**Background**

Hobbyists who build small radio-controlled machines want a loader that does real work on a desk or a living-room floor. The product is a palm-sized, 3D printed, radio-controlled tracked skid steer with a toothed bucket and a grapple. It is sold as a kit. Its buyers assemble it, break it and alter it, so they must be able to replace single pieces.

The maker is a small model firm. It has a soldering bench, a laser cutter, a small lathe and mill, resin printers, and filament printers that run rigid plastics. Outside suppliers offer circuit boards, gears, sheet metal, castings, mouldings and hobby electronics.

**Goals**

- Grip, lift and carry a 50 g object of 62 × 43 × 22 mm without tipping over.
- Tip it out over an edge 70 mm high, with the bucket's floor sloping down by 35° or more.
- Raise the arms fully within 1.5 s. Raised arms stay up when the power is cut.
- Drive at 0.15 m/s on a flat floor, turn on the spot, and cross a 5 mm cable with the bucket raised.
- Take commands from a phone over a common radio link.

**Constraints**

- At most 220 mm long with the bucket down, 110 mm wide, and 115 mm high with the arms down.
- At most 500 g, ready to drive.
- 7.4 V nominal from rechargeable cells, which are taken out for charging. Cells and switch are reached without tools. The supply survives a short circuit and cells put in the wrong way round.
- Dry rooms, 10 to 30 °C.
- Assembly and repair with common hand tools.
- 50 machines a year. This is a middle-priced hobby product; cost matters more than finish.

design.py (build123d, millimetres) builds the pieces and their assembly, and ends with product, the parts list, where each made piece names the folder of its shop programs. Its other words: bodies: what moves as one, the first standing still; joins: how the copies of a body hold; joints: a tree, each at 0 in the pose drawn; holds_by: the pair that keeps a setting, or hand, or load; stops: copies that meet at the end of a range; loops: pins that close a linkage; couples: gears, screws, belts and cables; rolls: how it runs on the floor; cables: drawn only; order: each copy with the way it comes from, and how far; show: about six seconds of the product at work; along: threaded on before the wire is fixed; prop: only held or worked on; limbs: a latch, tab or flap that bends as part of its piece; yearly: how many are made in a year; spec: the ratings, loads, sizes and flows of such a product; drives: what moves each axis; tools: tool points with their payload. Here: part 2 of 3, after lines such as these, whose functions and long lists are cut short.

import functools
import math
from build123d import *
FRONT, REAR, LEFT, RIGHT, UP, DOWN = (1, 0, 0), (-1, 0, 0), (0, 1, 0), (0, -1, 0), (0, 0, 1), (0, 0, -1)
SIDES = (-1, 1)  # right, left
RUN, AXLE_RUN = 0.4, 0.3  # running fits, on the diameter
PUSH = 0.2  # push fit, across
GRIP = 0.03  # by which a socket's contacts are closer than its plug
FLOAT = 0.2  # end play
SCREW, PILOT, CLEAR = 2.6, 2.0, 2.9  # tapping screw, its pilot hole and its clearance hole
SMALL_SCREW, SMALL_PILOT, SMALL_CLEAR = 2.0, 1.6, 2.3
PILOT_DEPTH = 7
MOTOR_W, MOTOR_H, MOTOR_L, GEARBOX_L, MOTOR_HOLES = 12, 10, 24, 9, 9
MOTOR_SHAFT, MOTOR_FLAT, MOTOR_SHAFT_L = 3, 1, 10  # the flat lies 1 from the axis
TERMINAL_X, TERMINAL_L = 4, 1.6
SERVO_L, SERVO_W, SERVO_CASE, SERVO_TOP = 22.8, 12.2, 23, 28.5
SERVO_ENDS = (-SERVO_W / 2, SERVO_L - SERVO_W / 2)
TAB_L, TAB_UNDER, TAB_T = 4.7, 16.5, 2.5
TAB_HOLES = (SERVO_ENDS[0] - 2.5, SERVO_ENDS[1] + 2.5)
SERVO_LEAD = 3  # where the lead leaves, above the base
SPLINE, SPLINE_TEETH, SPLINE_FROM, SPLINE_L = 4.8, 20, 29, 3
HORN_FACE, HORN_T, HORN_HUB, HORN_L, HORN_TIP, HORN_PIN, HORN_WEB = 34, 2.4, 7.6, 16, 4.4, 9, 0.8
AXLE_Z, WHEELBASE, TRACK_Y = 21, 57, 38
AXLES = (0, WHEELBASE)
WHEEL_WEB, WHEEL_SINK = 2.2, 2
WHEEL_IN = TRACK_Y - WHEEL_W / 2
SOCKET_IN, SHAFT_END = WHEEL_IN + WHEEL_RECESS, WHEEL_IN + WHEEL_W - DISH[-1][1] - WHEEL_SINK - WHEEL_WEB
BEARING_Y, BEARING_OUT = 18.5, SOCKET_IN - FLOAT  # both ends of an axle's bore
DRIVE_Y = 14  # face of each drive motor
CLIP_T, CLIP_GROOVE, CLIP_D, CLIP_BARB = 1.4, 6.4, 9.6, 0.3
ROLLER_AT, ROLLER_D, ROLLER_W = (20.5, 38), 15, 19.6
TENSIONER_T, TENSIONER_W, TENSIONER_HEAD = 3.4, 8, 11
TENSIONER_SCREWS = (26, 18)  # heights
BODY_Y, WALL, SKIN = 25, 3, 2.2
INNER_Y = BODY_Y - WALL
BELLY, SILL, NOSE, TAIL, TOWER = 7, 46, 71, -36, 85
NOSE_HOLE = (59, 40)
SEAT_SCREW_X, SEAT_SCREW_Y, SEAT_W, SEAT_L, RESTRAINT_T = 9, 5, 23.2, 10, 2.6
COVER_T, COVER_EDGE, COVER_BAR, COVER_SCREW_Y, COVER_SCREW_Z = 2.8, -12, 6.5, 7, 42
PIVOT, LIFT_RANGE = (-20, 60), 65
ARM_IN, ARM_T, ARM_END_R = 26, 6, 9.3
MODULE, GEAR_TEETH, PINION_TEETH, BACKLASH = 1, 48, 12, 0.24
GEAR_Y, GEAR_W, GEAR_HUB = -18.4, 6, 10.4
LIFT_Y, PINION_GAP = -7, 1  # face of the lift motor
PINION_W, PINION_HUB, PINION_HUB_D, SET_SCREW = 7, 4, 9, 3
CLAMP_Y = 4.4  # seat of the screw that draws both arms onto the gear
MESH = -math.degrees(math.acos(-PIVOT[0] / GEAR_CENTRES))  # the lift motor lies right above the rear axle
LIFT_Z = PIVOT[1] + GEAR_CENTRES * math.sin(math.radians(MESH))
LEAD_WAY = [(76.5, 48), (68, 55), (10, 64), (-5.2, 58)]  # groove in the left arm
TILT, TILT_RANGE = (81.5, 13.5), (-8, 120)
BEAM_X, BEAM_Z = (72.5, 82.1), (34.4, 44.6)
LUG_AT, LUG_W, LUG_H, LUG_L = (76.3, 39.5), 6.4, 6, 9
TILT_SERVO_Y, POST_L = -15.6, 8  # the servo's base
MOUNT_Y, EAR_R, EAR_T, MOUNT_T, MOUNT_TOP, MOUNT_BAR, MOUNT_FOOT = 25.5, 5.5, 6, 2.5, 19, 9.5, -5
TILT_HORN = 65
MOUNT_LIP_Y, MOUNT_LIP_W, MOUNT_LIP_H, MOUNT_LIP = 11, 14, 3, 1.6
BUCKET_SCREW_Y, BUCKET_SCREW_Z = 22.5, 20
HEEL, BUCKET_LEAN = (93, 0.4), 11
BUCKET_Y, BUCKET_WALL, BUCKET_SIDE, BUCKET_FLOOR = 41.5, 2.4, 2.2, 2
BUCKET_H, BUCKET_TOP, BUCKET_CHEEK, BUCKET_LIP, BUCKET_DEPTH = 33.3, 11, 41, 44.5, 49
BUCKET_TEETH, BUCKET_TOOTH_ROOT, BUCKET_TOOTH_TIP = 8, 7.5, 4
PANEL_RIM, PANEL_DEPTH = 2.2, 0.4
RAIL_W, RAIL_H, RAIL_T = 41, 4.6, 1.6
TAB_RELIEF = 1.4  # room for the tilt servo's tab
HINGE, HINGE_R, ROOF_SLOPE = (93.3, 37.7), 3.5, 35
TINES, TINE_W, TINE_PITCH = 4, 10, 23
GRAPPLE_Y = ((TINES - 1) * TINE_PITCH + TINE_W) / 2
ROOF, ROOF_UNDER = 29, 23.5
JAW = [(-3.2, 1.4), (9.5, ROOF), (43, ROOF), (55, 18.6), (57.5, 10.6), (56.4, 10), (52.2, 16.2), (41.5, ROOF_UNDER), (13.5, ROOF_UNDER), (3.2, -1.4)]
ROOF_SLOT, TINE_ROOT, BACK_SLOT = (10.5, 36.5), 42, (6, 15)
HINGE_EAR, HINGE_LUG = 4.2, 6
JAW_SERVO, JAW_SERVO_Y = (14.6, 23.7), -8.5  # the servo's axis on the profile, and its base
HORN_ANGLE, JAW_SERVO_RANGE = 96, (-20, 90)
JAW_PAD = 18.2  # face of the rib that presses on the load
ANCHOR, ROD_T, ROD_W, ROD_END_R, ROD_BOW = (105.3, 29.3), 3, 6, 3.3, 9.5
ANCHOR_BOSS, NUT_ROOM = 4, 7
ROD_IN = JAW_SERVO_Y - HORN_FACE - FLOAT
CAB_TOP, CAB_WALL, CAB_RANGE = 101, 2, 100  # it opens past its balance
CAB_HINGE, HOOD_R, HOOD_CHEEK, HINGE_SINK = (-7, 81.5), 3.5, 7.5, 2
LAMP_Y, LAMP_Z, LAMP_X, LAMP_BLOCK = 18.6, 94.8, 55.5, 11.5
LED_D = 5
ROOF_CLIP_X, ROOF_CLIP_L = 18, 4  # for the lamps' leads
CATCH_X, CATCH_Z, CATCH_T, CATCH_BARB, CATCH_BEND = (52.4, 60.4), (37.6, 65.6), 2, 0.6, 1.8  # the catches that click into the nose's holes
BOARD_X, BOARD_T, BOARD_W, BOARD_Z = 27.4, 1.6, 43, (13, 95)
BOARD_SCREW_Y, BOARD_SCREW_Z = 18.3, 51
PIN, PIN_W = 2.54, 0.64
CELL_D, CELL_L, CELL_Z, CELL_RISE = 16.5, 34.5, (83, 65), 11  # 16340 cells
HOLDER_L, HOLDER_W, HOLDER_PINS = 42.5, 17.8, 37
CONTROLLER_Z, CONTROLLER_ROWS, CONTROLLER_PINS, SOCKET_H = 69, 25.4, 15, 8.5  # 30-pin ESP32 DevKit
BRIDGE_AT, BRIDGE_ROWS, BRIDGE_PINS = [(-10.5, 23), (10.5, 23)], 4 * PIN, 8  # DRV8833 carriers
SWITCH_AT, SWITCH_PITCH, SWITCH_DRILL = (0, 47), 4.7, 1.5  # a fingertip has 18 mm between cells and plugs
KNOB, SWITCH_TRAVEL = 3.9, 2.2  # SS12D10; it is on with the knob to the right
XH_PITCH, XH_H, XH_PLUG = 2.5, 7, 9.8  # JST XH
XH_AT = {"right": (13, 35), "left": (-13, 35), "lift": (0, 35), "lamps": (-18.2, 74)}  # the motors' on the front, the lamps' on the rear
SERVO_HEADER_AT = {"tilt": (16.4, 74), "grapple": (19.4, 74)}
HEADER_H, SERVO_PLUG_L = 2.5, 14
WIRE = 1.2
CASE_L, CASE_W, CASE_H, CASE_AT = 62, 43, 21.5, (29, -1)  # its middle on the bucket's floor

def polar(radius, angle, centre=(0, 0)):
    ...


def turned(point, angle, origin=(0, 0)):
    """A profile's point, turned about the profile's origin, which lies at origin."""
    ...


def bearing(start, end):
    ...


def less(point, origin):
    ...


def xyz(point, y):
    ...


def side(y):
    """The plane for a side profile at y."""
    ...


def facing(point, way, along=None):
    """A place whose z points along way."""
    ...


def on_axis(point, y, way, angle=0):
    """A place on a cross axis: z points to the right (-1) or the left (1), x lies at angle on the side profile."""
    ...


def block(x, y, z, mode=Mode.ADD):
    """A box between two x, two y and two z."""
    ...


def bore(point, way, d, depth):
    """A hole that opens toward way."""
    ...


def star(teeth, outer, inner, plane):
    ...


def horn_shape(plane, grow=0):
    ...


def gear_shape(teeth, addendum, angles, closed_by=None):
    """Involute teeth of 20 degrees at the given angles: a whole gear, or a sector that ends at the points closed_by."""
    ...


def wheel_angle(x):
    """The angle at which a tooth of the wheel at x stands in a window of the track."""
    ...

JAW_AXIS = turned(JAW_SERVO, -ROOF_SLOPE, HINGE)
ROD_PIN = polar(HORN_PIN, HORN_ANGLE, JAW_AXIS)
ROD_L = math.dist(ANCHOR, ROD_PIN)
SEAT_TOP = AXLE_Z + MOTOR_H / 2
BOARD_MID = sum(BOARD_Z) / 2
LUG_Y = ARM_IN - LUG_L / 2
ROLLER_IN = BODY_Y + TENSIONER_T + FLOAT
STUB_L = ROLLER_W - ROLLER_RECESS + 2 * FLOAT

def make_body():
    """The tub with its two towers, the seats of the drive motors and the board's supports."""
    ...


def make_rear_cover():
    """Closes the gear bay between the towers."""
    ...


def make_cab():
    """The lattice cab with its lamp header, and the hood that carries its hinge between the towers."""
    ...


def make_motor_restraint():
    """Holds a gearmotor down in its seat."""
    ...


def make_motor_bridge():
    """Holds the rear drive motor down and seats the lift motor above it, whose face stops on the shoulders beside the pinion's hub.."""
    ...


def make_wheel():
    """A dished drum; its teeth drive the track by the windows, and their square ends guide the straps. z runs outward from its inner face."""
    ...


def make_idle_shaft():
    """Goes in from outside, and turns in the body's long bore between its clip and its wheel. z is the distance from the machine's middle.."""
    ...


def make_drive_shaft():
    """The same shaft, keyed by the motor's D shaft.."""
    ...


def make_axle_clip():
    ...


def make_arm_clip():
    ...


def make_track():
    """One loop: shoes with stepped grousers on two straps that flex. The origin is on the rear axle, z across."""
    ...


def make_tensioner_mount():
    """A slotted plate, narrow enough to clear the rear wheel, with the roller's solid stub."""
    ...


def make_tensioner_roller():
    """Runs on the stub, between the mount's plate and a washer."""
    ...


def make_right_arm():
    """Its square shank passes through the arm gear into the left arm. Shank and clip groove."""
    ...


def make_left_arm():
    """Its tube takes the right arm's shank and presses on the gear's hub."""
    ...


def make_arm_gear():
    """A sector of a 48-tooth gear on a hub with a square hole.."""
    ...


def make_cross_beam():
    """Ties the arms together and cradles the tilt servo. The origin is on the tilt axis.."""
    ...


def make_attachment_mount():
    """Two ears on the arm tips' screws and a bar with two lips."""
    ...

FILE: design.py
def make_bucket():
    """The origin is at the heel, x along the floor; the back wall leans forward."""
    upright = Rot(0, BUCKET_LEAN, 0)  # features of the back wall are placed square to it
    on_back = lambda x, z: turned((x, z), -BUCKET_LEAN)
    normal, hinge, anchor = xyz(on_back(1, 0), 0), less(HINGE, HEEL), on_back(*less(ANCHOR, HEEL))
    outline = [(0, 0), (BUCKET_CHEEK + 2, 0), (BUCKET_CHEEK, BUCKET_FLOOR), on_back(BUCKET_TOP, BUCKET_H), on_back(0, BUCKET_H)]
    inner = BUCKET_Y - BUCKET_SIDE
    with BuildPart() as part:
        with BuildSketch(side(0)):
            Polygon(*outline, align=None)
        extrude(amount=BUCKET_Y, both=True)
        with BuildSketch(side(0)):
            Polygon((6, BUCKET_FLOOR), (BUCKET_DEPTH, BUCKET_FLOOR), on_back(BUCKET_DEPTH, BUCKET_H + 1), on_back(BUCKET_WALL, BUCKET_H + 1), on_back(BUCKET_WALL, 6), align=None)
        extrude(amount=inner, both=True, mode=Mode.SUBTRACT)

        # Bevelled lip and teeth
        with BuildSketch(side(0)):
            Polygon((BUCKET_CHEEK, 0), (BUCKET_DEPTH, 0), (BUCKET_DEPTH, 0.6), (BUCKET_CHEEK, BUCKET_FLOOR), align=None)
        extrude(amount=BUCKET_Y, both=True)
        pitch = (2 * BUCKET_Y - BUCKET_TOOTH_TIP) / (BUCKET_TEETH - 1)
        with BuildSketch():
            wide, narrow = (pitch - BUCKET_TOOTH_TIP) / 2, (pitch - BUCKET_TOOTH_ROOT) / 2
            with GridLocations(0, pitch, 1, BUCKET_TEETH - 1):
                Polygon((BUCKET_LIP, -narrow), (BUCKET_DEPTH, -wide), (BUCKET_DEPTH, wide), (BUCKET_LIP, narrow), align=None)
        extrude(amount=BUCKET_FLOOR, mode=Mode.SUBTRACT)

        # Rail along the top of the back wall, which holds the pockets for the mount's lips
        with BuildSketch(side(0)):
            Polygon(*[on_back(x, z) for x, z in ((1, BUCKET_H - RAIL_H - 2.5), (BUCKET_WALL, BUCKET_H - RAIL_H - 2.5), (BUCKET_WALL + RAIL_T, BUCKET_H - RAIL_H), (BUCKET_WALL + RAIL_T, BUCKET_H), (1, BUCKET_H))], align=None)
        extrude(amount=RAIL_W / 2, both=True)
        top, tab = TILT[1] + MOUNT_TOP - HEEL[1], TILT_SERVO_Y + TAB_UNDER
        for way in SIDES:
            with BuildSketch(side(way * MOUNT_LIP_Y)):
                deep, low = MOUNT_LIP + PUSH, top - MOUNT_LIP_H - PUSH / 2
                Polygon(*[on_back(x, z) for x, z in ((0, low), (deep, low), (deep, top - MOUNT_LIP), (0, top + PUSH))], align=None)
            extrude(amount=(MOUNT_LIP_W + PUSH) / 2, both=True, mode=Mode.SUBTRACT)
        with Locations(upright):
            block((0, TAB_RELIEF), (tab - 0.6, tab + TAB_T + 0.6), (TILT[1] - HEEL[1] - 6, TILT[1] - HEEL[1] + 6), Mode.SUBTRACT)

        for way in SIDES:
            out = (0, way, 0)
            # Lug for the grapple's hinge
            lug = way * (GRAPPLE_Y - HINGE_EAR - RUN + 0.1)
            with BuildSketch(side(lug)):
                with Locations(on_back(*hinge)):
                    Circle(HINGE_R - 0.3)
                Polygon(*[on_back(x, z) for x, z in ((0, BUCKET_H - 6), (BUCKET_WALL, BUCKET_H - 6), (hinge[0] + HINGE_R - 0.3, BUCKET_H - 2), (hinge[0] + HINGE_R - 0.3, hinge[1]), polar(HINGE_R - 0.3, 215, hinge), (0, BUCKET_H - 3))], align=None)
            extrude(amount=HINGE_LUG, dir=(0, -way, 0))
            bore(xyz(on_back(*hinge), lug), out, PILOT, HINGE_LUG)
            # Sunk panel in the cheek
            with BuildSketch(side(way * BUCKET_Y)):
                Polygon(*outline, align=None)
                offset(amount=-PANEL_RIM, kind=Kind.INTERSECTION)
                with Locations(anchor):
                    Circle(ROD_END_R + 0.5, mode=Mode.SUBTRACT)
            extrude(amount=PANEL_DEPTH, dir=(0, -way, 0), mode=Mode.SUBTRACT)
            bore(xyz(on_back(BUCKET_WALL, BUCKET_SCREW_Z - HEEL[1]), way * BUCKET_SCREW_Y), normal, CLEAR, BUCKET_WALL)

        # Boss for the rod's screw, inside the right cheek
        with Locations(facing(xyz(anchor, -inner), LEFT)):
            Cylinder(SCREW, ANCHOR_BOSS, align=(Align.CENTER, Align.CENTER, Align.MIN))
        with BuildSketch(Plane.YZ.offset(anchor[0])):
            with Locations((-inner, anchor[1])):
                Polygon((0, 0), (0, -SCREW - ANCHOR_BOSS), (ANCHOR_BOSS, -SCREW), (ANCHOR_BOSS, 0), align=None)
        extrude(amount=SCREW, both=True)
        with Locations(facing(xyz(anchor, -BUCKET_Y), LEFT)):
            Cylinder(ROD_END_R + 0.5, BUCKET_SIDE, align=(Align.CENTER, Align.CENTER, Align.MIN))
        bore(xyz(anchor, -BUCKET_Y), RIGHT, PILOT, PILOT_DEPTH)
    return part.part


def make_grapple():
    """Four tines on three cross bars, with the servo's notch on the right. The origin is on the hinge, x along the roof."""
    gap, (u, v), tab = TINE_PITCH - TINE_W, JAW_SERVO, JAW_SERVO_Y - TAB_UNDER
    start, end = u + SERVO_ENDS[0] - PUSH, u + SERVO_ENDS[1] + PUSH
    with BuildPart() as part:
        with BuildSketch(side(0)):
            Polygon(*JAW[::-1], align=None)
            Circle(HINGE_R)
        extrude(amount=GRAPPLE_Y, both=True)
        for k in range(TINES - 1):
            y = (k - (TINES - 2) / 2) * TINE_PITCH
            with BuildSketch(side(y)):
                Polygon(JAW[-2], (ROOF_SLOT[1], ROOF_UNDER), (ROOF_SLOT[1], ROOF), (ROOF_SLOT[0], ROOF), align=None)
                with Locations(Rot(0, 0, bearing(JAW[0], JAW[1]))):
                    with Locations((sum(BACK_SLOT) / 2, 0)):
                        Rectangle(BACK_SLOT[1] - BACK_SLOT[0], 3 * HINGE_R)
            extrude(amount=gap / 2, both=True, mode=Mode.SUBTRACT)
            with BuildSketch(Plane.XY):
                with Locations((TINE_ROOT + 15, y)):
                    RectangleRounded(30, gap, 2.5)
            extrude(amount=ROOF, mode=Mode.SUBTRACT)

        # Rib under the front bar, which presses the load into the bucket
        with BuildSketch(side(0)):
            Polygon((ROOF_SLOT[1], JAW_PAD), (JAW[-3][0], JAW_PAD), JAW[-3], (ROOF_SLOT[1], ROOF_UNDER), align=None)
        extrude(amount=GRAPPLE_Y - TINE_PITCH, both=True)

        # The servo's notch, and a post for each of its tabs
        block((start - TAB_L - 0.5, start), (tab, tab + POST_L), (v - 7, ROOF))
        block((end, end + TAB_L + 2), (tab, tab + POST_L + 1), (v - 3.5, ROOF))
        block((start, end), (-GRAPPLE_Y, JAW_SERVO_Y + PUSH), (v - SERVO_W / 2 - PUSH, ROOF), Mode.SUBTRACT)
        block((start - TAB_L - 0.2, end + TAB_L + 0.2), (-GRAPPLE_Y, tab), (v - SERVO_W / 2 - PUSH, ROOF), Mode.SUBTRACT)
        with BuildSketch():
            Polygon((end + TAB_L, tab - TAB_T), (end + TAB_L, -GRAPPLE_Y), (JAW[2][0], -GRAPPLE_Y), align=None)
        extrude(amount=ROOF, dir=UP, mode=Mode.SUBTRACT)
        block((0, start), (JAW_SERVO_Y - 2 * SERVO_LEAD, JAW_SERVO_Y + PUSH), (v - 2.5, ROOF), Mode.SUBTRACT)  # way for the lead
        bore(xyz(polar(HORN_PIN, HORN_ANGLE + ROOF_SLOPE + JAW_SERVO_RANGE[1], JAW_SERVO), -GRAPPLE_Y), RIGHT, NUT_ROOM, HINGE_EAR)  # room for the rod's nut
        for x in TAB_HOLES:
            bore((u + x, tab, v), RIGHT, SMALL_PILOT, PILOT_DEPTH)

        for way in SIDES:
            with BuildSketch(side(way * (GRAPPLE_Y - HINGE_EAR))):
                Circle(HINGE_R + 0.6)
                Polygon((0, 0), polar(8, 175), polar(8, -90), polar(8, -10), align=None)
            extrude(amount=HINGE_LUG + 0.6, dir=(0, -way, 0), mode=Mode.SUBTRACT)
            bore((0, way * GRAPPLE_Y, 0), (0, way, 0), CLEAR, HINGE_EAR)
    return part.part


def make_grapple_rod():
    """Bowed to clear the horn's hub. x runs from the bucket's screw to the horn's, z outward."""
    with BuildPart() as part:
        with BuildSketch():
            with BuildLine(mode=Mode.PRIVATE) as arc:
                ThreePointArc((0, 0), (ROD_L / 2, ROD_BOW), (ROD_L, 0))
            SlotArc(arc.wire(), ROD_W)
            with Locations((0, 0), (ROD_L, 0)):
                Circle(ROD_END_R)
        extrude(amount=ROD_T, dir=UP)
        Cylinder(ROD_END_R, -ROD_IN - BUCKET_Y - FLOAT, align=(Align.CENTER, Align.CENTER, Align.MAX))
        bore((0, 0, ROD_T), UP, CLEAR, 2 * ROD_T)
        bore((ROD_L, 0, ROD_T), UP, SMALL_CLEAR, ROD_T)
    return part.part


def make_main_board():
    """Seen from the front."""
    with BuildPart() as part:
        with BuildSketch():
            RectangleRounded(BOARD_W, BOARD_Z[1] - BOARD_Z[0], 1)
            with Locations(*[(way * BOARD_SCREW_Y, BOARD_SCREW_Z - BOARD_MID) for way in SIDES]):
                Circle(2.7 / 2, mode=Mode.SUBTRACT)
            with Locations((SWITCH_AT[0], SWITCH_AT[1] - BOARD_MID)):
                with GridLocations(SWITCH_PITCH, 0, 3, 1):
                    Circle(SWITCH_DRILL / 2, mode=Mode.SUBTRACT)
        extrude(amount=BOARD_T)
    return part.part


# Bought parts

def cross_recess(d, top):
    for size in ((d * 0.55, d * 0.13), (d * 0.13, d * 0.55)):
        block((-size[0] / 2, size[0] / 2), (-size[1] / 2, size[1] / 2), (top - d / 5, top), Mode.SUBTRACT)


@functools.cache
def make_tapping_screw(d, length):
    head, high = 1.9 * d, 0.83 * d
    with BuildPart() as part:
        with BuildSketch(Plane.XZ):
            Polygon((0, -length), (0.1 * d, -length), (d / 2, 0.8 * d - length), (d / 2, 0), (head / 2, 0), (head / 2, 0.58 * high), (head / 3, high), (0, high), align=None)
        revolve(axis=Axis.Z)
        cross_recess(head, high)
    return part.part


def make_pan_screw(d, length, high):
    """ISO 7045."""
    with BuildPart() as part:
        with BuildSketch(Plane.XZ):
            Polygon((0, -length), (0.38 * d, -length), (d / 2, 0.12 * d - length), (d / 2, 0), (d, 0), (d, 0.45 * high), (0.6 * d, high), (0, high), align=None)
        revolve(axis=Axis.Z)
        cross_recess(2 * d, high)
    return part.part


def make_lock_nut():
    """ISO 10511 M2."""
    with BuildPart() as part:
        with BuildSketch():
            RegularPolygon(2, 6, major_radius=False)
        extrude(amount=1.6)
        with Locations((0, 0, 1.6)):
            Cone(1.9, 1.6, 0.6, align=(Align.CENTER, Align.CENTER, Align.MIN))
        Cylinder(SMALL_SCREW / 2, 5, mode=Mode.SUBTRACT)
    return part.part


def make_washer():
    """ISO 7089 M3."""
    with BuildPart() as part:
        with BuildSketch():
            Circle(3.5)
            Circle(1.6, mode=Mode.SUBTRACT)
        extrude(amount=0.5)
    return part.part


def make_gearmotor():
    """Open gearbox between three plates, flatted can and two solder tags; the face is at z = 0."""
    with BuildPart() as part:
        for z in (-1, -5, -GEARBOX_L):
            block((-MOTOR_W / 2, MOTOR_W / 2), (-MOTOR_H / 2, MOTOR_H / 2), (z, z + 1))
        with BuildSketch():
            with Locations((4.6, 3.6), (-4.6, -3.6)):
                Circle(1.1)
            with Locations((0, 0), (-2.6, 1.6), (2.6, -1.6)):
                Circle(3)
        extrude(amount=-GEARBOX_L)
        with BuildSketch(Plane.XY.offset(-GEARBOX_L)):
            Circle(MOTOR_W / 2)
            Rectangle(MOTOR_W, MOTOR_H, mode=Mode.INTERSECT)
        extrude(amount=GEARBOX_L - MOTOR_L)
        Cylinder(2, 0.7, align=(Align.CENTER, Align.CENTER, Align.MIN))
        bore((0, 0, 0.7), UP, MOTOR_SHAFT + 0.06, 4.7)
        for way in SIDES:
            bore((way * MOTOR_HOLES / 2, 0, 0), UP, 1.6, 1)
            block((way * TERMINAL_X - 0.2, way * TERMINAL_X + 0.2), (-0.75, 0.75), (-MOTOR_L - TERMINAL_L, -MOTOR_L))
    return part.part


def make_gearmotor_shaft():
    with BuildPart() as part:
        with BuildSketch(Plane.XY.offset(-4)):
            Circle(MOTOR_SHAFT / 2)
        extrude(amount=4 + MOTOR_SHAFT_L)
        block((MOTOR_FLAT, MOTOR_SHAFT), (-MOTOR_SHAFT, MOTOR_SHAFT), (1, MOTOR_SHAFT_L), Mode.SUBTRACT)
    return part.part


def make_lift_pinion():
    """Stock steel pinion."""
    with BuildPart() as part:
        extrude(Pos(0, 0, PINION_HUB) * gear_shape(PINION_TEETH, 1, [k * 360 / PINION_TEETH for k in range(PINION_TEETH)]), amount=PINION_W, dir=UP)
        Cylinder(PINION_HUB_D / 2, PINION_HUB, align=(Align.CENTER, Align.CENTER, Align.MIN))
        bore((0, 0, PINION_HUB + PINION_W), UP, MOTOR_SHAFT, PINION_HUB + PINION_W)
        bore((PINION_HUB_D / 2, 0, PINION_HUB / 2), FRONT, SET_SCREW, PINION_HUB_D / 2)
    return part.part


def make_set_screw():
    """ISO 4026 M3 x 3."""
    with BuildPart() as part:
        Cylinder(SET_SCREW / 2, SET_SCREW, align=(Align.CENTER, Align.CENTER, Align.MAX))
        chamfer(part.faces().sort_by(Axis.Z)[0].edges(), 0.35)
        with BuildSketch():
            RegularPolygon(0.75, 6, major_radius=False)
        extrude(amount=-1.2, mode=Mode.SUBTRACT)
    return part.part


def make_servo():
    """The case; the origin is where the output axis meets its base."""
    across = (-SERVO_W / 2, SERVO_W / 2)
    with BuildPart() as part:
        block(SERVO_ENDS, across, (0, SERVO_CASE))
        fillet(part.edges().filter_by(Axis.Z), 0.8)
        for z in (4.5, TAB_UNDER - 1.5):  # seams of the three shells
            with BuildSketch(Plane.XY.offset(z)):
                with Locations((sum(SERVO_ENDS) / 2, 0)):
                    Rectangle(SERVO_L, SERVO_W)
                    RectangleRounded(SERVO_L - 0.4, SERVO_W - 0.4, 0.6, mode=Mode.SUBTRACT)
            extrude(amount=0.25, mode=Mode.SUBTRACT)
        block((SERVO_ENDS[0] - TAB_L, SERVO_ENDS[1] + TAB_L), across, (TAB_UNDER, TAB_UNDER + TAB_T))
        with BuildSketch(Plane.XY.offset(SERVO_CASE)):
            Circle(5.8)
            with Locations((6, 0)):
                Circle(2.8)
        extrude(amount=SERVO_TOP - SERVO_CASE)
        bore((0, 0, SERVO_TOP), UP, SPLINE + 0.06, 4)
        for x in TAB_HOLES:
            bore((x, 0, SERVO_CASE), UP, 2.2, SERVO_CASE)
            block((x, x + math.copysign(TAB_L, x)), (-0.6, 0.6), (TAB_UNDER, TAB_UNDER + TAB_T), Mode.SUBTRACT)
            for way in SIDES:
                bore((x, way * 3.7, TAB_UNDER + TAB_T), UP, 2.4, 1)
    return part.part


def make_servo_output():
    with BuildPart() as part:
        with BuildSketch(Plane.XY.offset(SERVO_TOP - 4)):
            Circle(SPLINE / 2)
        extrude(amount=SPLINE_FROM - SERVO_TOP + 4)
        extrude(star(SPLINE_TEETH, SPLINE, SPLINE - 0.5, Plane.XY.offset(SPLINE_FROM)), amount=SPLINE_L)
        bore((0, 0, SPLINE_FROM + SPLINE_L), UP, 2.5, 5.5)
    return part.part


def make_servo_horn():
    """The single arm that comes with the servo; one hole is tapped M2 for the rod's screw."""
    with BuildPart() as part:
        with BuildSketch(Plane.XY.offset(SPLINE_FROM)):
            Circle(HORN_HUB / 2)
        extrude(amount=HORN_FACE - SPLINE_FROM)
        extrude(horn_shape(Plane.XY.offset(HORN_FACE - HORN_T)), amount=HORN_T, dir=UP)
        extrude(star(SPLINE_TEETH, SPLINE, SPLINE - 0.5, Plane.XY.offset(SPLINE_FROM)), amount=SPLINE_L, mode=Mode.SUBTRACT)
        bore((0, 0, HORN_FACE), UP, 2.7, HORN_FACE - SPLINE_FROM)
        bore((0, 0, HORN_FACE), UP, 5.3, HORN_FACE - SPLINE_FROM - SPLINE_L - HORN_WEB)
        bore((HORN_PIN, 0, HORN_FACE), UP, SMALL_SCREW, HORN_T)
        for x in (4.9, 6.8, 11.5, 13.75, HORN_L):
            bore((x, 0, HORN_FACE), UP, 1.1, HORN_T)
    return part.part


def make_lamp():
    with BuildPart() as part:
        with BuildSketch(Plane.XZ):
            with BuildLine():
                Polyline((0, 8.6), (0, 0), (2.9, 0), (2.9, 1), (LED_D / 2, 1), (LED_D / 2, 6.1))
                RadiusArc((LED_D / 2, 6.1), (0, 8.6), -LED_D / 2)
            make_face()
        revolve(axis=Axis.Z)
        for way in SIDES:
            block((way * PIN / 2 - 0.25, way * PIN / 2 + 0.25), (-0.25, 0.25), (-4, 0))
    return part.part


def make_cell():
    """16340; plus is toward +z."""
    with BuildPart() as part:
        with Locations((0, 0, -0.5)):
            Cylinder(CELL_D / 2, CELL_L - 1)
        fillet(part.edges().filter_by(GeomType.CIRCLE), 0.8)
        Cylinder(3, CELL_L / 2, align=(Align.CENTER, Align.CENTER, Align.MIN))
    return part.part


def make_cell_holder():
    """A trough on two solder feet, with a spring contact at each end and two fingers that snap over the cell."""
    across, wall = (-HOLDER_W / 2, HOLDER_W / 2), HOLDER_L / 2 - 2
    with BuildPart() as part:
        block((-HOLDER_L / 2, HOLDER_L / 2), across, (1.5, CELL_RISE + 3))
        chamfer(part.edges().filter_by(Axis.X).group_by(Axis.Z)[-1], 4)
        block((-wall, wall), across, (CELL_RISE - 2, CELL_RISE + 3), Mode.SUBTRACT)
        block((-3, 3), across, (1.5, CELL_RISE + 2.6))
        bore((wall, 0, CELL_RISE), FRONT, CELL_D + 0.1, 2 * wall)
        for way in SIDES:
            block((way * CELL_L / 2, way * wall), (-2.5, 2.5), (CELL_RISE - 4, CELL_RISE + 2.5))
            block((way * (HOLDER_PINS / 2 - 1.5), way * (HOLDER_PINS / 2 + 1.5)), (-3, 3), (0, 1.5))
    return part.part


def make_controller_socket():
    with BuildPart() as part:
        block((-PIN / 2, PIN / 2), (-PIN * CONTROLLER_PINS / 2, PIN * CONTROLLER_PINS / 2), (0, SOCKET_H))
        with BuildSketch(Plane.XY.offset(SOCKET_H)):
            with GridLocations(0, PIN, 1, CONTROLLER_PINS):
                Rectangle(PIN_W - GRIP, PIN_W)
        extrude(amount=-6.5, mode=Mode.SUBTRACT)
    return part.part


def make_controller():
    """ESP32 DevKit with its USB socket toward +y; z = 0 is the underside of its headers."""
    top = HEADER_H + 1.6
    with BuildPart() as part:
        with BuildSketch(Plane.XY.offset(HEADER_H)):
            RectangleRounded(28.3, 51.5, 2)
        extrude(amount=1.6)
        for way in SIDES:
            x = way * CONTROLLER_ROWS / 2
            block((x - PIN / 2, x + PIN / 2), (-PIN * CONTROLLER_PINS / 2, PIN * CONTROLLER_PINS / 2), (0, HEADER_H))
            block((way * 6.5, way * 9.5), (20, 24), (top, top + 2))
        with BuildSketch():
            with GridLocations(CONTROLLER_ROWS, PIN, 2, CONTROLLER_PINS):
                Rectangle(PIN_W, PIN_W)
        extrude(amount=-6)
        block((-9, 9), (-25.5, 0), (top, top + 0.8))
        block((-8, 8), (-18.5, -1), (top, top + 3.1))
        block((-2.5, 2.5), (9, 14), (top, top + 1))
        block((-3.8, 3.8), (20.5, 26.2), (top, top + 2.7))
    return part.part


def make_h_bridge():
    """A 16-pin carrier, with the chip's current-sense pins led out. Their links to ground are cut before it is soldered in, or they short the board's shunts."""
    along = (-PIN * BRIDGE_PINS / 2, PIN * BRIDGE_PINS / 2)
    with BuildPart() as part:
        block(along, (-(BRIDGE_ROWS + PIN) / 2, (BRIDGE_ROWS + PIN) / 2), (HEADER_H, HEADER_H + 1.6))
        for way in SIDES:
            y = way * BRIDGE_ROWS / 2
            block(along, (y - PIN / 2, y + PIN / 2), (0, HEADER_H))
        block((-2.5, 2.5), (-2.2, 2.2), (HEADER_H, HEADER_H + 2.8))
        block((5, 7), (-1.6, 1.6), (HEADER_H, HEADER_H + 3))
    return part.part


def make_switch():
    with BuildPart() as part:
        block((-6.35, 6.35), (-3.35, 3.35), (0, 6.5))
        reach = (KNOB + SWITCH_TRAVEL) / 2
        block((-reach, reach), (-KNOB / 2 - 0.05, KNOB / 2 + 0.05), (4.5, 6.5), Mode.SUBTRACT)
    return part.part


def make_switch_knob():
    with BuildPart() as part:
        block((-KNOB / 2, KNOB / 2), (-KNOB / 2, KNOB / 2), (4.5, 11.5))
    return part.part


def make_xh_socket():
    with BuildPart() as part:
        block((-3.7, 3.7), (-2.9, 2.9), (0, XH_H))
        block((GRIP - 2.9, 2.9 - GRIP), (-2.05, 2.05), (2.2, XH_H), Mode.SUBTRACT)
        block((-0.75, 0.75), (2, 2.9), (3, XH_H), Mode.SUBTRACT)
    return part.part


def make_xh_plug():
    with BuildPart() as part:
        block((-2.9, 2.9), (-2.05, 2.05), (2.2, XH_PLUG))
        block((-3.6, 3.6), (-2.05, 2.05), (XH_PLUG - 1, XH_PLUG))
        block((-0.7, 0.7), (2, 2.7), (3.2, XH_PLUG))
    return part.part


def make_servo_header():
    with BuildPart() as part:
        block((-1.5 * PIN, 1.5 * PIN), (-PIN / 2, PIN / 2), (0, HEADER_H))
        with BuildSketch(Plane.XY.offset(HEADER_H)):
            with GridLocations(PIN, 0, 3, 1):
                Rectangle(PIN_W, PIN_W)
        extrude(amount=6)
    return part.part


def make_servo_plug():
    with BuildPart() as part:
        block((-1.5 * PIN, 1.5 * PIN), (-PIN / 2, PIN / 2), (HEADER_H, HEADER_H + SERVO_PLUG_L))
        chamfer(part.edges().filter_by(Axis.Z).group_by(Axis.Y)[-1], 0.5)
        with BuildSketch(Plane.XY.offset(HEADER_H)):
            with GridLocations(PIN, 0, 3, 1):
                Rectangle(PIN_W, PIN_W - GRIP)
        extrude(amount=6.5, mode=Mode.SUBTRACT)
    return part.part


def make_earphone_case():
    with BuildPart() as part:
        with BuildSketch():
            RectangleRounded(CASE_W, CASE_L, 18)
        extrude(amount=CASE_H)
        fillet(part.edges().filter_by(Axis.Z, reverse=True), 9.5)
    return part.part


# Places

def on_board(point, rear=False, along=LEFT):
    """The place of a part on the board's front or rear face."""
    return facing((BOARD_X + (0 if rear else BOARD_T), *point), REAR if rear else FRONT, along)


WHEELS = [(x, way) for way in SIDES for x in AXLES]  # right rear, right front, left rear, left front
DRIVEN, IDLE = [WHEELS[1], WHEELS[2]], [WHEELS[0], WHEELS[3]]
on_axle = lambda x, way, y=0: on_axis((x, AXLE_Z), way * y, way, wheel_angle(x))
on_roller = lambda way, y: on_axis(ROLLER_AT, way * y, way, 90)
PINION_AT = lambda y: on_axis((0, LIFT_Z), y, -1, MESH + 180)
SERVOS = [on_axis(TILT, TILT_SERVO_Y, 1, 90), on_axis(JAW_AXIS, JAW_SERVO_Y, -1, -ROOF_SLOPE)]
HORNS = [on_axis(TILT, TILT_SERVO_Y, 1, TILT_HORN), on_axis(JAW_AXIS, JAW_SERVO_Y, -1, HORN_ANGLE)]
BUCKET_AT = Pos(xyz(HEEL, 0)) * Rot(0, -BUCKET_LEAN, 0)
XH_PLACES = [on_board(XH_AT[name], name == "lamps", UP if name == "lamps" else LEFT) for name in XH_AT]
HEADER_PLACES = [on_board(point, True, UP) for point in SERVO_HEADER_AT.values()]
LAMPS = [facing((LAMP_X - 1, way * LAMP_Y, LAMP_Z), FRONT, LEFT) for way in SIDES]

if __name__ == "__main__":
    wheel, track, drive_shaft, idle_shaft, axle_clip = make_wheel(), make_track(), make_drive_shaft(), make_idle_shaft(), make_axle_clip()
    tensioner_mount, roller, washer, restraint = make_tensioner_mount(), make_tensioner_roller(), make_washer(), make_motor_restraint()
    gearmotor, gearmotor_shaft, servo, servo_output, horn, horn_screw = make_gearmotor(), make_gearmotor_shaft(), make_servo(), make_servo_output(), make_servo_horn(), make_pan_screw(2.5, 5, 2.1)
    cell, holder, lamp, socket, h_bridge = make_cell(), make_cell_holder(), make_lamp(), make_controller_socket(), make_h_bridge()
    xh_socket, xh_plug, servo_header, servo_plug = make_xh_socket(), make_xh_plug(), make_servo_header(), make_servo_plug()
    screw = functools.partial(make_tapping_screw, SCREW)
    small_screw = functools.partial(make_tapping_screw, SMALL_SCREW)
    stub_end, lift_top = BODY_Y + TENSIONER_T + STUB_L, LIFT_Z + MOTOR_H / 2
    assembly = Compound(children=[
        make_body(),  # Body-1
        make_rear_cover(),  # Rear cover-1
        make_cab(),  # Cab-1
        *[place * lamp for place in LAMPS],  # Lamp
        *[on_axis((x, AXLE_Z), way * DRIVE_Y, way) * gearmotor for x, way in DRIVEN],  # Gearmotor
        *[on_axle(x, way, DRIVE_Y) * gearmotor_shaft for x, way in DRIVEN],  # Gearmotor shaft
        on_axis((0, LIFT_Z), LIFT_Y, -1) * gearmotor,  # Lift gearmotor-1
        PINION_AT(LIFT_Y) * gearmotor_shaft,  # Lift gearmotor shaft-1
        Pos(WHEELBASE, -DRIVE_Y, SEAT_TOP) * restraint,  # Motor restraint-1
        Pos(0, LIFT_Y, lift_top) * restraint,  # Motor restraint-2
        Pos(0, 0, SEAT_TOP) * make_motor_bridge(),  # Motor bridge-1
        *[on_axle(x, way) * drive_shaft for x, way in DRIVEN],  # Drive shaft
        *[on_axle(x, way) * idle_shaft for x, way in IDLE],  # Idle shaft
        *[on_axis((x, AXLE_Z), way * (BEARING_Y - FLOAT - CLIP_T), way, 90) * axle_clip for x, way in IDLE + DRIVEN],  # Axle clip
        *[on_axle(x, way, WHEEL_IN) * wheel for x, way in WHEELS],  # Wheel
        *[on_axis((0, AXLE_Z), way * TRACK_Y, -1) * track for way in SIDES],  # Track
        *[on_roller(way, BODY_Y) * tensioner_mount for way in SIDES],  # Tensioner mount
        *[on_roller(way, ROLLER_IN) * roller for way in SIDES],  # Tensioner roller
        *[on_roller(way, stub_end) * washer for way in SIDES],  # Washer
        Pos(xyz(PIVOT, 0)) * make_right_arm(),  # Right arm-1
        Pos(xyz(PIVOT, 0)) * make_left_arm(),  # Left arm-1
        on_axis(PIVOT, GEAR_Y, 1) * make_arm_gear(),  # Arm gear-1
        on_axis(PIVOT, FLOAT - INNER_Y, 1, 90) * make_arm_clip(),  # Arm clip-1
        PINION_AT(LIFT_Y - PINION_GAP) * make_lift_pinion(),  # Lift pinion-1
        PINION_AT(LIFT_Y - PINION_GAP) * facing((MOTOR_FLAT + SET_SCREW, 0, PINION_HUB / 2), FRONT) * make_set_screw(),  # Set screw-1
        Pos(xyz(TILT, 0)) * make_cross_beam(),  # Cross beam-1
        Pos(xyz(TILT, 0)) * make_attachment_mount(),  # Attachment mount-1
        BUCKET_AT * make_bucket(),  # Bucket-1
        Pos(xyz(HINGE, 0)) * Rot(0, ROOF_SLOPE, 0) * make_grapple(),  # Grapple-1
        on_axis(ANCHOR, ROD_IN, -1, bearing(ANCHOR, ROD_PIN)) * make_grapple_rod(),  # Grapple rod-1
        *[place * servo for place in SERVOS],  # Servo
        *[place * servo_output for place in HORNS],  # Servo output
        *[place * horn for place in HORNS],  # Servo horn
        *[place * Pos(0, 0, SPLINE_FROM + SPLINE_L + HORN_WEB) * horn_screw for place in HORNS],  # Horn screw
        facing((BOARD_X, 0, BOARD_MID), FRONT, LEFT) * make_main_board(),  # Main board-1
        *[on_board((0, z)) * holder for z in CELL_Z],  # Cell holder
        *[facing((BOARD_X + BOARD_T + CELL_RISE, 0, z), (0, way, 0)) * cell for z, way in zip(CELL_Z, SIDES[::-1])],  # Cell
        *[on_board((way * CONTROLLER_ROWS / 2, CONTROLLER_Z), True, RIGHT) * socket for way in SIDES],  # Controller socket
        on_board((0, CONTROLLER_Z), True, RIGHT) * Pos(0, 0, SOCKET_H) * make_controller(),  # Controller-1
        *[on_board(point) * h_bridge for point in BRIDGE_AT],  # Motor driver
        on_board(SWITCH_AT) * make_switch(),  # Power switch-1
        on_board(SWITCH_AT) * Pos(-SWITCH_TRAVEL / 2, 0, 0) * make_switch_knob(),  # Switch knob-1
        *[place * xh_socket for place in XH_PLACES],  # Lead socket
        *[place * xh_plug for place in XH_PLACES],  # Lead plug
        *[place * servo_header for place in HEADER_PLACES],  # Servo header
        *[place * servo_plug for place in HEADER_PLACES],  # Servo plug
        *[on_axle(x, way, SHAFT_END + WHEEL_WEB) * screw(8) for x, way in WHEELS],  # Screw 8
        *[Pos(WHEELBASE + way * SEAT_SCREW_X, SEAT_SCREW_Y - DRIVE_Y, SEAT_TOP + RESTRAINT_T) * screw(8) for way in SIDES],  # Screw 8
        *[Pos(way * SEAT_SCREW_X, DRIVE_Y - SEAT_SCREW_Y, SEAT_TOP + RESTRAINT_T) * screw(8) for way in SIDES],  # Screw 8
        *[on_roller(way, stub_end + 0.5) * screw(8) for way in SIDES],  # Screw 8
        *[on_board((way * BOARD_SCREW_Y, BOARD_SCREW_Z)) * screw(8) for way in SIDES],  # Screw 8
        *[facing((TAIL, way * COVER_SCREW_Y, COVER_SCREW_Z), REAR) * screw(8) for way in SIDES],  # Screw 8
        *[on_axis(CAB_HINGE, way * (BODY_Y - HINGE_SINK + 0.1), way) * screw(8) for way in SIDES],  # Screw 8
        *[facing((BEAM_X[1], way * LUG_Y, LUG_AT[1]), FRONT) * screw(8) for way in SIDES],  # Screw 8
        *[facing((HEEL[0] + BUCKET_WALL, way * BUCKET_SCREW_Y, BUCKET_SCREW_Z), FRONT) * screw(8) for way in SIDES],  # Screw 8
        *[on_axis(HINGE, way * (GRAPPLE_Y + 0.1), way) * screw(10) for way in SIDES],  # Screw 10
        on_axis(ANCHOR, ROD_IN - ROD_T - 0.1, -1) * screw(10),  # Screw 10-3
        *[on_axis((ROLLER_AT[0], z), way * (BODY_Y + TENSIONER_T), way) * screw(10) for way in SIDES for z in TENSIONER_SCREWS],  # Screw 10
        *[on_axis(TILT, way * (ARM_IN + ARM_T + 0.1), way) * screw(12) for way in SIDES],  # Screw 12
        on_axis(PIVOT, CLAMP_Y, 1) * screw(16),  # Screw 16-1
        *[Pos(way * SEAT_SCREW_X, LIFT_Y + SEAT_SCREW_Y, lift_top + RESTRAINT_T) * screw(25) for way in SIDES],  # Screw 25
        *[place * Pos(x, 0, TAB_UNDER + TAB_T) * small_screw(8) for place in SERVOS for x in TAB_HOLES],  # Tab screw
        on_axis(ROD_PIN, ROD_IN - ROD_T - 0.1, -1) * make_pan_screw(SMALL_SCREW, 10, 1.6),  # Rod screw-1
        on_axis(ROD_PIN, JAW_SERVO_Y - HORN_FACE + HORN_T, 1) * make_lock_nut(),  # Rod nut-1

        BUCKET_AT * Pos(*CASE_AT, BUCKET_FLOOR) * make_earphone_case(),  # Earphone case-1
    ])


def copies(name, *numbers):
    return [f"{name}-{n}" for n in numbers]


def printed(name, finish, material="PLA"):
    return name, {"folder": name.lower().replace(" ", "_"), "material": material, "finish": finish}


def hinge(name, on, moves, at, axis, **more):
    return {"name": name, "type": "hinge", "on": on, "moves": moves, "at": at, "axis": axis, **more}


def step(seconds, **move):
    return {"move": move, "light": True, "seconds": seconds}


def put(what, way=None, travel=0, **more):
    return {"put": what, **({"from": way, "travel": travel} if way else {}), **more}


ORANGE, BLACK = "#f2601c plastic", "#1c1c1e plastic"
GEARMOTOR, LIFT_GEARMOTOR = "N20 gear motor 6 V 100 rpm 150:1, 0.7 A stall", "N20 gear motor 6 V 40 rpm 380:1, 0.7 A stall"
SERVO, SWITCH = "MG90S micro servo 4.8-6 V, 0.7 A stall, 300 mm lead", "SS12D10 slide switch 3 A"
WHEEL_SCREWS, FRONT_SEAT_SCREWS, BRIDGE_SCREWS = copies("Screw 8", 1, 2, 3, 4), copies("Screw 8", 5, 6), copies("Screw 8", 7, 8)
TENSIONER_PLATE_SCREWS, ROLLER_SCREWS, BOARD_SCREWS = copies("Screw 10", 4, 5, 6, 7), copies("Screw 8", 9, 10), copies("Screw 8", 11, 12)
COVER_SCREWS, CAB_SCREWS, BEAM_SCREWS, BUCKET_SCREWS = (copies("Screw 8", n, n + 1) for n in (13, 15, 17, 19))
SOLDERED = [*copies("Motor driver", 1, 2), *copies("Lead socket", 1, 2, 3), *copies("Cell holder", 1, 2)]
SOLDERED_BEHIND = [*copies("Controller socket", 1, 2), "Lead socket-4", *copies("Servo header", 1, 2)]
MOTOR_RATED, MOTOR_PEAK, MOTOR_SPEED = 0.07, 0.11, 600  # N m, N m at the driver's current limit, degrees a second
LIFT_RATED, LIFT_PEAK, LIFT_SPEED = 0.11, 0.17, 240
SERVO_RATED, SERVO_STALL, SERVO_SPEED = 0.09, 0.18, 600
RATIO, GEAR_YIELD = GEAR_TEETH / PINION_TEETH, 0.8
CATCHES, CATCH_Y = {"right catch": -1, "left catch": 1}, (INNER_Y - CATCH_T - 2 * FLOAT, INNER_Y + CATCH_BARB + FLOAT)


def lead(finishes, *stations):
    """Cores side by side through stations (body, point, heading, the way in which the cores lie beside each other[, their spacing])."""
    return [{"d": WIRE, "finish": finish, "through": [
        [body, tuple(Vector(point) + Vector(across).normalized() * (k - (len(finishes) - 1) / 2) * (spacing[0] if spacing else WIRE)), tuple(Vector(heading).normalized())]
        for body, point, heading, across, *spacing in stations]} for k, finish in enumerate(finishes)]


def along_left_arm(name, layer):
    """From the cross beam along the left arm's groove and through the body's slot to a servo header."""
    stack = layer * (WIRE + 0.1)
    y = ARM_IN + 1.5 + stack
    ways = [bearing(a, b) for a, b in zip(LEAD_WAY, LEAD_WAY[1:])]
    heading, across = (lambda k: xyz(polar(1, ways[k]), 0)), (lambda k: xyz(polar(1, ways[k] - 90), 0))
    run = lambda k, corner, past: ("arms", xyz(polar(past, ways[k], LEAD_WAY[corner]), y), heading(k), across(k))
    header_y, header_z = SERVO_HEADER_AT[name]
    plug = BOARD_X - HEADER_H - SERVO_PLUG_L
    return [
        ("arms", xyz(polar(0.5 - stack, ways[0], LEAD_WAY[0]), ARM_IN - 4), LEFT, across(0)),
        run(0, 0, 5.5), run(1, 1, 5), run(1, 2, -6), run(2, 3, -5.5),
        ("arms", xyz(polar(stack - 0.6, ways[2], LEAD_WAY[3]), INNER_Y), RIGHT, across(2)),
        ("frame", (0, header_y - 4, 63 + 2 * stack), (0.6, 0, 0.8), (-0.8, 0, 0.6)),
        ("frame", (plug, header_y, header_z), FRONT, UP)]


def under_board(name):
    """Along the tub's floor, under the board, and up to a plug on its front."""
    y, z = XH_AT[name]
    return [
        ("frame", (BOARD_X - 2, y, UNDER_BOARD), FRONT, LEFT),
        ("frame", (BOARD_X + 6, y, UNDER_BOARD), FRONT, LEFT),
        ("frame", (FRONT_PLUG + 4.5, y, z - 8), UP, LEFT),
        ("frame", (FRONT_PLUG, y, z), REAR, LEFT, XH_PITCH)]


SERVO_CORES, PAIR = ("#f08018 plastic", "#c8281e plastic", "#5a3420 plastic"), ("#c8281e plastic", "black rubber")
JAW_EXIT = xyz(polar(SERVO_ENDS[0], -ROOF_SLOPE, JAW_AXIS), JAW_SERVO_Y - SERVO_LEAD)
FRONT_PLUG, REAR_PLUG, TAGS = BOARD_X + BOARD_T + XH_PLUG, BOARD_X - XH_PLUG, MOTOR_L + TERMINAL_L
LAMP_LEGS, UNDER_ROOF, UNDER_BOARD = LAMP_X - 5, CAB_TOP - CAB_WALL - 0.8, (BELLY + SKIN + BOARD_Z[0]) / 2

# Rails
#   VBAT 7.4 V, 2.5 A at most: two protected high-drain 16340 cells in series, through the resettable fuse F1 and the power switch, which is the stop.
#     The motors take 1.07 A at their current limits and the converter 1.4 A with both servos stalled. The controller reads VBAT, and stops the drives under 6 V.
#     The diode D1 trips the cells' protection if they go in the wrong way round. They are charged outside the robot.
#   +5V 2 A: the low-dropout step-down converter U1, which holds 5 V down to a VBAT of 5.5 V; controller 0.25 A, two servos 0.7 A each at stall, lamps 15 mA.
# Loads
#   Right track motor: driver 2, bridge B, limited to 0.39 A; red and black pair from lead plug 1. PWM limits all three motors to 6 V, and ramps the tracks over 0.3 s.
#   Left track motor: driver 1, bridge B, limited to 0.39 A; pair from lead plug 2, under the board.
#   Lift motor: driver 1, bridge A, limited to 0.29 A (0.7 W at stall); pair from lead plug 3, under the board. The controller reads its current, and stops it on a stop.
#   Two lamps in series: transistor Q1; lead plug 4, red from pin 2 to the left lamp's anode, black from the right lamp's cathode to pin 1.
#     The pair runs along the cab's hinge, so it only twists as the cab opens.
#   Tilt and grapple servos: +5V and one controller pin each; flat three-core leads from servo plugs 1 and 2, along the left arm.
#     The controller reads the grapple's current on a shunt, and eases the horn back once the jaw bears.
CABLES = [
    *lead(SERVO_CORES,
          ("grapple", JAW_EXIT, xyz(polar(1, 180 - ROOF_SLOPE), 0), LEFT),
          ("grapple", (111, -5.5, 65.5), (-0.2, 0.1, 1), (-0.9, 0.4, -0.2)),
          ("arms", (98, -5, 80), (-1, 0, 0.8), (-0.5, 0.6, -0.6)),
          ("arms", (83.5, -8, 87.5), (-1, -0.5, 0), (-0.4, 0.8, -0.45)),
          ("arms", (75.5, -15, 74), (0, 0, -1), (0.6, 0.8, 0)),
          ("arms", (76.5, -15, 55), (0, 0, -1), (1, 0.6, 0)),
          ("arms", (77.5, -5, 47.3), LEFT, (1, 0, 0.6)),
          *along_left_arm("grapple", 1)),
    *lead(SERVO_CORES,
          ("arms", (TILT[0], TILT_SERVO_Y + SERVO_LEAD, TILT[1] + SERVO_ENDS[0]), (0, 0, -1), REAR),
          ("arms", (TILT[0] - 0.5, -16.8, 3.9), (0, -1, 0.3), REAR),
          ("arms", (TILT[0] - 1, -21, 6.3), (0, -1, 0.1), REAR),
          ("arms", (TILT[0] - 1, -27, 6.3), RIGHT, REAR),
          ("arms", (82.5, -37.5, 11), UP, (-0.7, -0.7, 0)),
          ("arms", (87.5, -32, 22), (0, 0.7, 0.7), (0, -0.7, 0.7)),
          ("arms", (85.3, -29, 33), (-0.2, 0, 1), RIGHT),
          ("arms", (83.2, -26.5, 44), (-0.2, 0.5, 1), (0, -1, 0.5)),
          ("arms", (76, -12, 49.5), (-0.1, 1, 0), (1, 0, 1)),
          *along_left_arm("tilt", 0)),
    *lead(PAIR,
          ("frame", (WHEELBASE, TAGS - DRIVE_Y, AXLE_Z), UP, FRONT, 2 * TERMINAL_X),
          ("frame", (WHEELBASE, TAGS - DRIVE_Y, SEAT_TOP + RESTRAINT_T), UP, FRONT, 2 * TERMINAL_X),
          ("frame", (WHEELBASE - 7, 12, 38), REAR, (0, 1, 1), XH_PITCH),
          ("frame", (FRONT_PLUG, *XH_AT["right"]), REAR, LEFT, XH_PITCH)),
    *lead(PAIR,
          ("frame", (0, DRIVE_Y - TAGS, AXLE_Z), DOWN, FRONT, 2 * TERMINAL_X),
          ("frame", (12, XH_AT["left"][0], UNDER_BOARD + 1), FRONT, (0, 1, 0.5)),
          *under_board("left")),
    *lead(PAIR,
          ("frame", (0, LIFT_Y + TAGS, LIFT_Z), DOWN, FRONT, 2 * TERMINAL_X),
          ("frame", (9.5, 17, 31.5), (1, -0.2, -0.3), (0.2, 1, 0.3)),
          ("frame", (15.5, 9, 21), (0, -0.6, -1), (0.2, 1, -0.6)),
          *under_board("lift")),
    *lead(PAIR[::-1],
          ("frame", (REAR_PLUG, *XH_AT["lamps"]), REAR, UP, XH_PITCH),
          ("frame", (4, -14.5, 76.5), (-0.9, 0.5, 0.25), UP),
          ("cab", (CAB_HINGE[0] + 3, -5, CAB_HINGE[1] - 1), LEFT, UP),
          ("cab", (3.5, 2, 82.5), (1, 0, 0.45), (-0.3, 0.7, 0.65)),
          ("cab", (8.8, 1, 91), UP, LEFT),
          ("cab", (ROOF_CLIP_X - 1, 0, UNDER_ROOF), FRONT, LEFT),
          ("cab", (ROOF_CLIP_X + ROOF_CLIP_L + 1, 0, UNDER_ROOF), FRONT, LEFT),
          ("cab", (LAMP_LEGS - 7, 0, LAMP_Z + 1), FRONT, LEFT, 2 * LAMP_Y + PIN),
          ("cab", (LAMP_LEGS, 0, LAMP_Z), FRONT, LEFT, 2 * LAMP_Y + PIN)),
    *lead(PAIR[:1],
          ("cab", (LAMP_LEGS, PIN / 2 - LAMP_Y, LAMP_Z), REAR, UP),
          ("cab", (LAMP_LEGS - 5, -11, LAMP_Z + 1), LEFT, UP),
          ("cab", (LAMP_LEGS - 5, 11, LAMP_Z + 1), LEFT, UP),
          ("cab", (LAMP_LEGS, LAMP_Y - PIN / 2, LAMP_Z), FRONT, UP)),
]

product = {
    "name": "Printed radio-controlled tracked skid steer",
    "yearly": 50,
    "pieces": {
        **dict(printed(name, ORANGE) for name in ("Body", "Rear cover", "Right arm", "Left arm", "Cross beam", "Attachment mount", "Bucket", "Wheel", "Drive shaft", "Idle shaft", "Arm gear")),
        **dict(printed(name, ORANGE, "PETG") for name in ("Motor restraint", "Motor bridge")),
        **dict(printed(name, BLACK) for name in ("Cab", "Grapple", "Grapple rod", "Tensioner mount", "Tensioner roller")),
        **dict(printed(name, BLACK, "PETG") for name in ("Axle clip", "Arm clip")),
        **dict([printed("Track", "black rubber", "TPU"), printed("Main board", "black", "FR4")]),
        "Gearmotor": {"bought": GEARMOTOR, "finish": "zinc steel", "material": "steel", "grams": 9},
        "Gearmotor shaft": {"bought": GEARMOTOR, "finish": "steel", "material": "steel", "grams": 0.7},
        "Lift gearmotor": {"bought": LIFT_GEARMOTOR, "finish": "zinc steel", "material": "steel", "grams": 9},
        "Lift gearmotor shaft": {"bought": LIFT_GEARMOTOR, "finish": "steel", "material": "steel", "grams": 0.7},
        "Lift pinion": {"bought": "spur pinion, module 1, 12 teeth, 3 mm bore, hub tapped M3", "finish": "steel", "material": "steel", "grams": 7,
                        "threads": [{"male": False, "d": SET_SCREW, "pitch": 0.5, "from": [PINION_HUB_D / 2, 0, PINION_HUB / 2], "to": [MOTOR_FLAT, 0, PINION_HUB / 2]}]},
        "Set screw": {"bought": "ISO4026 M3x3", "finish": "blackened steel"},
        "Servo": {"bought": SERVO, "finish": "#26242a plastic", "material": "ABS", "grams": 12.4},
        "Servo output": {"bought": SERVO, "finish": "brass", "material": "brass", "grams": 1,
                         "threads": [{"male": False, "d": 2.5, "pitch": 0.45, "from": [0, 0, SPLINE_FROM + SPLINE_L], "to": [0, 0, SPLINE_FROM + SPLINE_L - 5.5]}]},
        "Servo horn": {"bought": "single-arm horn for a 4.8 mm 20-tooth spline", "finish": BLACK, "material": "PA6", "grams": 0.3,
                       "threads": [{"male": False, "d": SMALL_SCREW, "pitch": 0.4, "from": [HORN_PIN, 0, HORN_FACE], "to": [HORN_PIN, 0, HORN_FACE - HORN_T]}]},
        "Horn screw": {"bought": "ISO7045 M2.5x5"},
        "Lamp": {"bought": "LED 5", "finish": "#ffa516 plastic"},
        "Cell": {"bought": "16340 high-drain lithium-ion cell 3.7 V 700 mAh 2.5 A with protection circuit and PTC thermistor", "finish": "#2a2a2c plastic", "grams": 19},
        "Cell holder": {"bought": "16340 cell holder for boards, with spring clips", "finish": BLACK, "grams": 4},
        "Controller": {"bought": "ESP32 DevKit 30-pin radio controller module 5 V 0.8 W", "finish": "#202428 plastic", "grams": 9},
        "Controller socket": {"bought": "pin socket 1 x 15, 2.54 mm", "finish": BLACK, "grams": 1.2},
        "Motor driver": {"bought": "DRV8833 dual H-bridge module with current-sense pins, 10.8 V 1.5 A", "finish": "#b01e28 plastic", "grams": 1.5},
        "Power switch": {"bought": SWITCH, "finish": "zinc steel", "grams": 1.4},
        "Switch knob": {"bought": SWITCH, "finish": BLACK, "grams": 0.1},
        "Lead socket": {"bought": "JST XH 2-pin socket 3 A", "finish": "white plastic", "grams": 0.3},
        "Lead plug": {"bought": "JST XH 2-pin plug 3 A", "finish": "white plastic", "grams": 0.3},
        "Servo header": {"bought": "pin header 1 x 3, 2.54 mm", "finish": BLACK, "grams": 0.2},
        "Servo plug": {"bought": "JR 3-pin servo plug 3 A", "finish": BLACK, "grams": 0.4},
        "Washer": {"bought": "ISO7089 M3", "finish": "blackened steel"},
        **{f"Screw {length}": {"bought": f"TAPPING {SCREW}x{length}", "finish": "blackened steel"} for length in (8, 10, 12, 16, 25)},
        "Tab screw": {"bought": "TAPPING 2x8"},
        "Rod screw": {"bought": "ISO7045 M2x10", "finish": "blackened steel"},
        "Rod nut": {"bought": "ISO10511 M2", "finish": "blackened steel"},
        "Earphone case": {"bought": "earphone case", "finish": "white plastic", "grams": 45, "prop": True},
    },
    "bodies": {
        "frame": ["Body-1"],
        "right rear wheel": ["Wheel-1", "Idle shaft-1", "Axle clip-1", WHEEL_SCREWS[0]],
        "right front wheel": ["Wheel-2", "Drive shaft-1", "Axle clip-3", "Gearmotor shaft-1", WHEEL_SCREWS[1]],
        "left rear wheel": ["Wheel-3", "Drive shaft-2", "Axle clip-4", "Gearmotor shaft-2", WHEEL_SCREWS[2]],
        "left front wheel": ["Wheel-4", "Idle shaft-2", "Axle clip-2", WHEEL_SCREWS[3]],
        "right roller": ["Tensioner roller-1"],
        "left roller": ["Tensioner roller-2"],
        "pinion": ["Lift pinion-1", "Set screw-1", "Lift gearmotor shaft-1"],
        "arms": ["Right arm-1", "Left arm-1", "Arm gear-1", "Arm clip-1", "Screw 16-1", "Cross beam-1", *BEAM_SCREWS, "Servo-1", *copies("Tab screw", 1, 2)],
        "bucket": ["Bucket-1", "Attachment mount-1", *BUCKET_SCREWS, "Servo output-1", "Servo horn-1", "Horn screw-1", *copies("Screw 12", 1, 2), *copies("Screw 10", 1, 2, 3), "Earphone case-1"],
        "grapple": ["Grapple-1", "Servo-2", *copies("Tab screw", 3, 4)],
        "horn": ["Servo horn-2", "Servo output-2", "Horn screw-2", "Rod screw-1", "Rod nut-1"],
        "rod": ["Grapple rod-1"],
        "cab": ["Cab-1", *copies("Lamp", 1, 2), *CAB_SCREWS],
        "knob": ["Switch knob-1"],
    },
    "joins": [
        *[[clip, shaft, "snap"] for clip, shaft in zip(copies("Axle clip", 1, 2, 3, 4), copies("Idle shaft", 1, 2) + copies("Drive shaft", 1, 2))],
        ["Arm clip-1", "Right arm-1", "snap"],
        *[[lamp, "Cab-1", "glue"] for lamp in copies("Lamp", 1, 2)],
        # These parts are soldered by pins through the board; the pins aren't drawn
        *[[part, "Main board-1", "solder"] for part in (*SOLDERED, *SOLDERED_BEHIND, "Power switch-1")],
        *[["Controller-1", socket, "press"] for socket in copies("Controller socket", 1, 2)],
        *[[f"Cell-{n}", f"Cell holder-{n}", "snap"] for n in (1, 2)],
        *[[f"Lead plug-{n}", f"Lead socket-{n}", "press"] for n in (1, 2, 3, 4)],
        *[[f"Servo plug-{n}", f"Servo header-{n}", "press"] for n in (1, 2)],
        ["Earphone case-1", "Bucket-1", "rests"],
    ],
    "joints": [
        hinge("right track", "frame", "right front wheel", (WHEELBASE, -TRACK_Y, AXLE_Z), LEFT),
        hinge("left track", "frame", "left rear wheel", (0, TRACK_Y, AXLE_Z), LEFT),
        hinge("right idler", "frame", "right rear wheel", (0, -TRACK_Y, AXLE_Z), LEFT),
        hinge("left idler", "frame", "left front wheel", (WHEELBASE, TRACK_Y, AXLE_Z), LEFT),
        hinge("right roller", "frame", "right roller", xyz(ROLLER_AT, -TRACK_Y), LEFT),
        hinge("left roller", "frame", "left roller", xyz(ROLLER_AT, TRACK_Y), LEFT),
        hinge("lift", "frame", "arms", xyz(PIVOT, 0), RIGHT, range=[0, LIFT_RANGE]),
        hinge("lift motor", "frame", "pinion", (0, LIFT_Y, LIFT_Z), RIGHT),
        hinge("tilt", "arms", "bucket", xyz(TILT, 0), LEFT, range=TILT_RANGE, after={"lift": LIFT_RANGE}),  # with the arms down, the floor ends it sooner
        hinge("grapple hinge", "bucket", "grapple", xyz(HINGE, 0), RIGHT),
        hinge("grapple", "grapple", "horn", xyz(JAW_AXIS, JAW_SERVO_Y - SPLINE_FROM), RIGHT, range=JAW_SERVO_RANGE),
        hinge("rod pin", "horn", "rod", xyz(ROD_PIN, ROD_IN), RIGHT),
        hinge("cab", "frame", "cab", xyz(CAB_HINGE, 0), RIGHT, range=[0, CAB_RANGE], holds_by="hand", after={name: CATCH_BEND for name in CATCHES}),
        {"name": "power", "type": "slide", "on": "frame", "moves": "knob", "at": (BOARD_X + BOARD_T, *SWITCH_AT), "axis": LEFT, "range": [0, SWITCH_TRAVEL], "holds_by": ["Switch knob-1", "Power switch-1"]},
    ],
    "limbs": [{"name": name, "of": "Cab-1", "at": (NOSE_HOLE[0], way * (INNER_Y - FLOAT - CATCH_T / 2), CATCH_Z[1]), "axis": (-way, 0, 0), "range": [0, CATCH_BEND],
               "box": [(CATCH_X[0] - FLOAT, min(way * y for y in CATCH_Y), CATCH_Z[0] - FLOAT), (CATCH_X[1] + FLOAT, max(way * y for y in CATCH_Y), CATCH_Z[1])]} for name, way in CATCHES.items()],
    "stops": [
        {"joint": "lift", "at": 0, "between": ["Cross beam-1", "Body-1"]}, {"joint": "lift", "at": LIFT_RANGE, "between": ["Left arm-1", "Body-1"]},
        {"joint": "cab", "at": 0, "between": ["Cab-1", "Body-1"]}, {"joint": "cab", "at": CAB_RANGE, "between": ["Cab-1", "Rear cover-1"]},
        *[{"joint": "power", "at": at, "between": ["Switch knob-1", "Power switch-1"]} for at in (0, SWITCH_TRAVEL)],
    ],
    "loops": [{"between": ["rod", "bucket"], "at": xyz(ANCHOR, ROD_IN), "axis": RIGHT}],
    "couples": [
        {"follows": "lift motor", "drive": "lift", "ratio": -RATIO, "between": ["Lift pinion-1", "Arm gear-1"]},
        {"follows": "right idler", "drive": "right track", "between": ["Wheel-1", "Wheel-2"], "belt": "Track-1"},
        {"follows": "left idler", "drive": "left track", "between": ["Wheel-4", "Wheel-3"], "belt": "Track-2"},
        {"follows": "right roller", "drive": "right track", "between": ["Tensioner roller-1", "Wheel-2"], "belt": "Track-1"},
        {"follows": "left roller", "drive": "left track", "between": ["Tensioner roller-2", "Wheel-3"], "belt": "Track-2"},
    ],
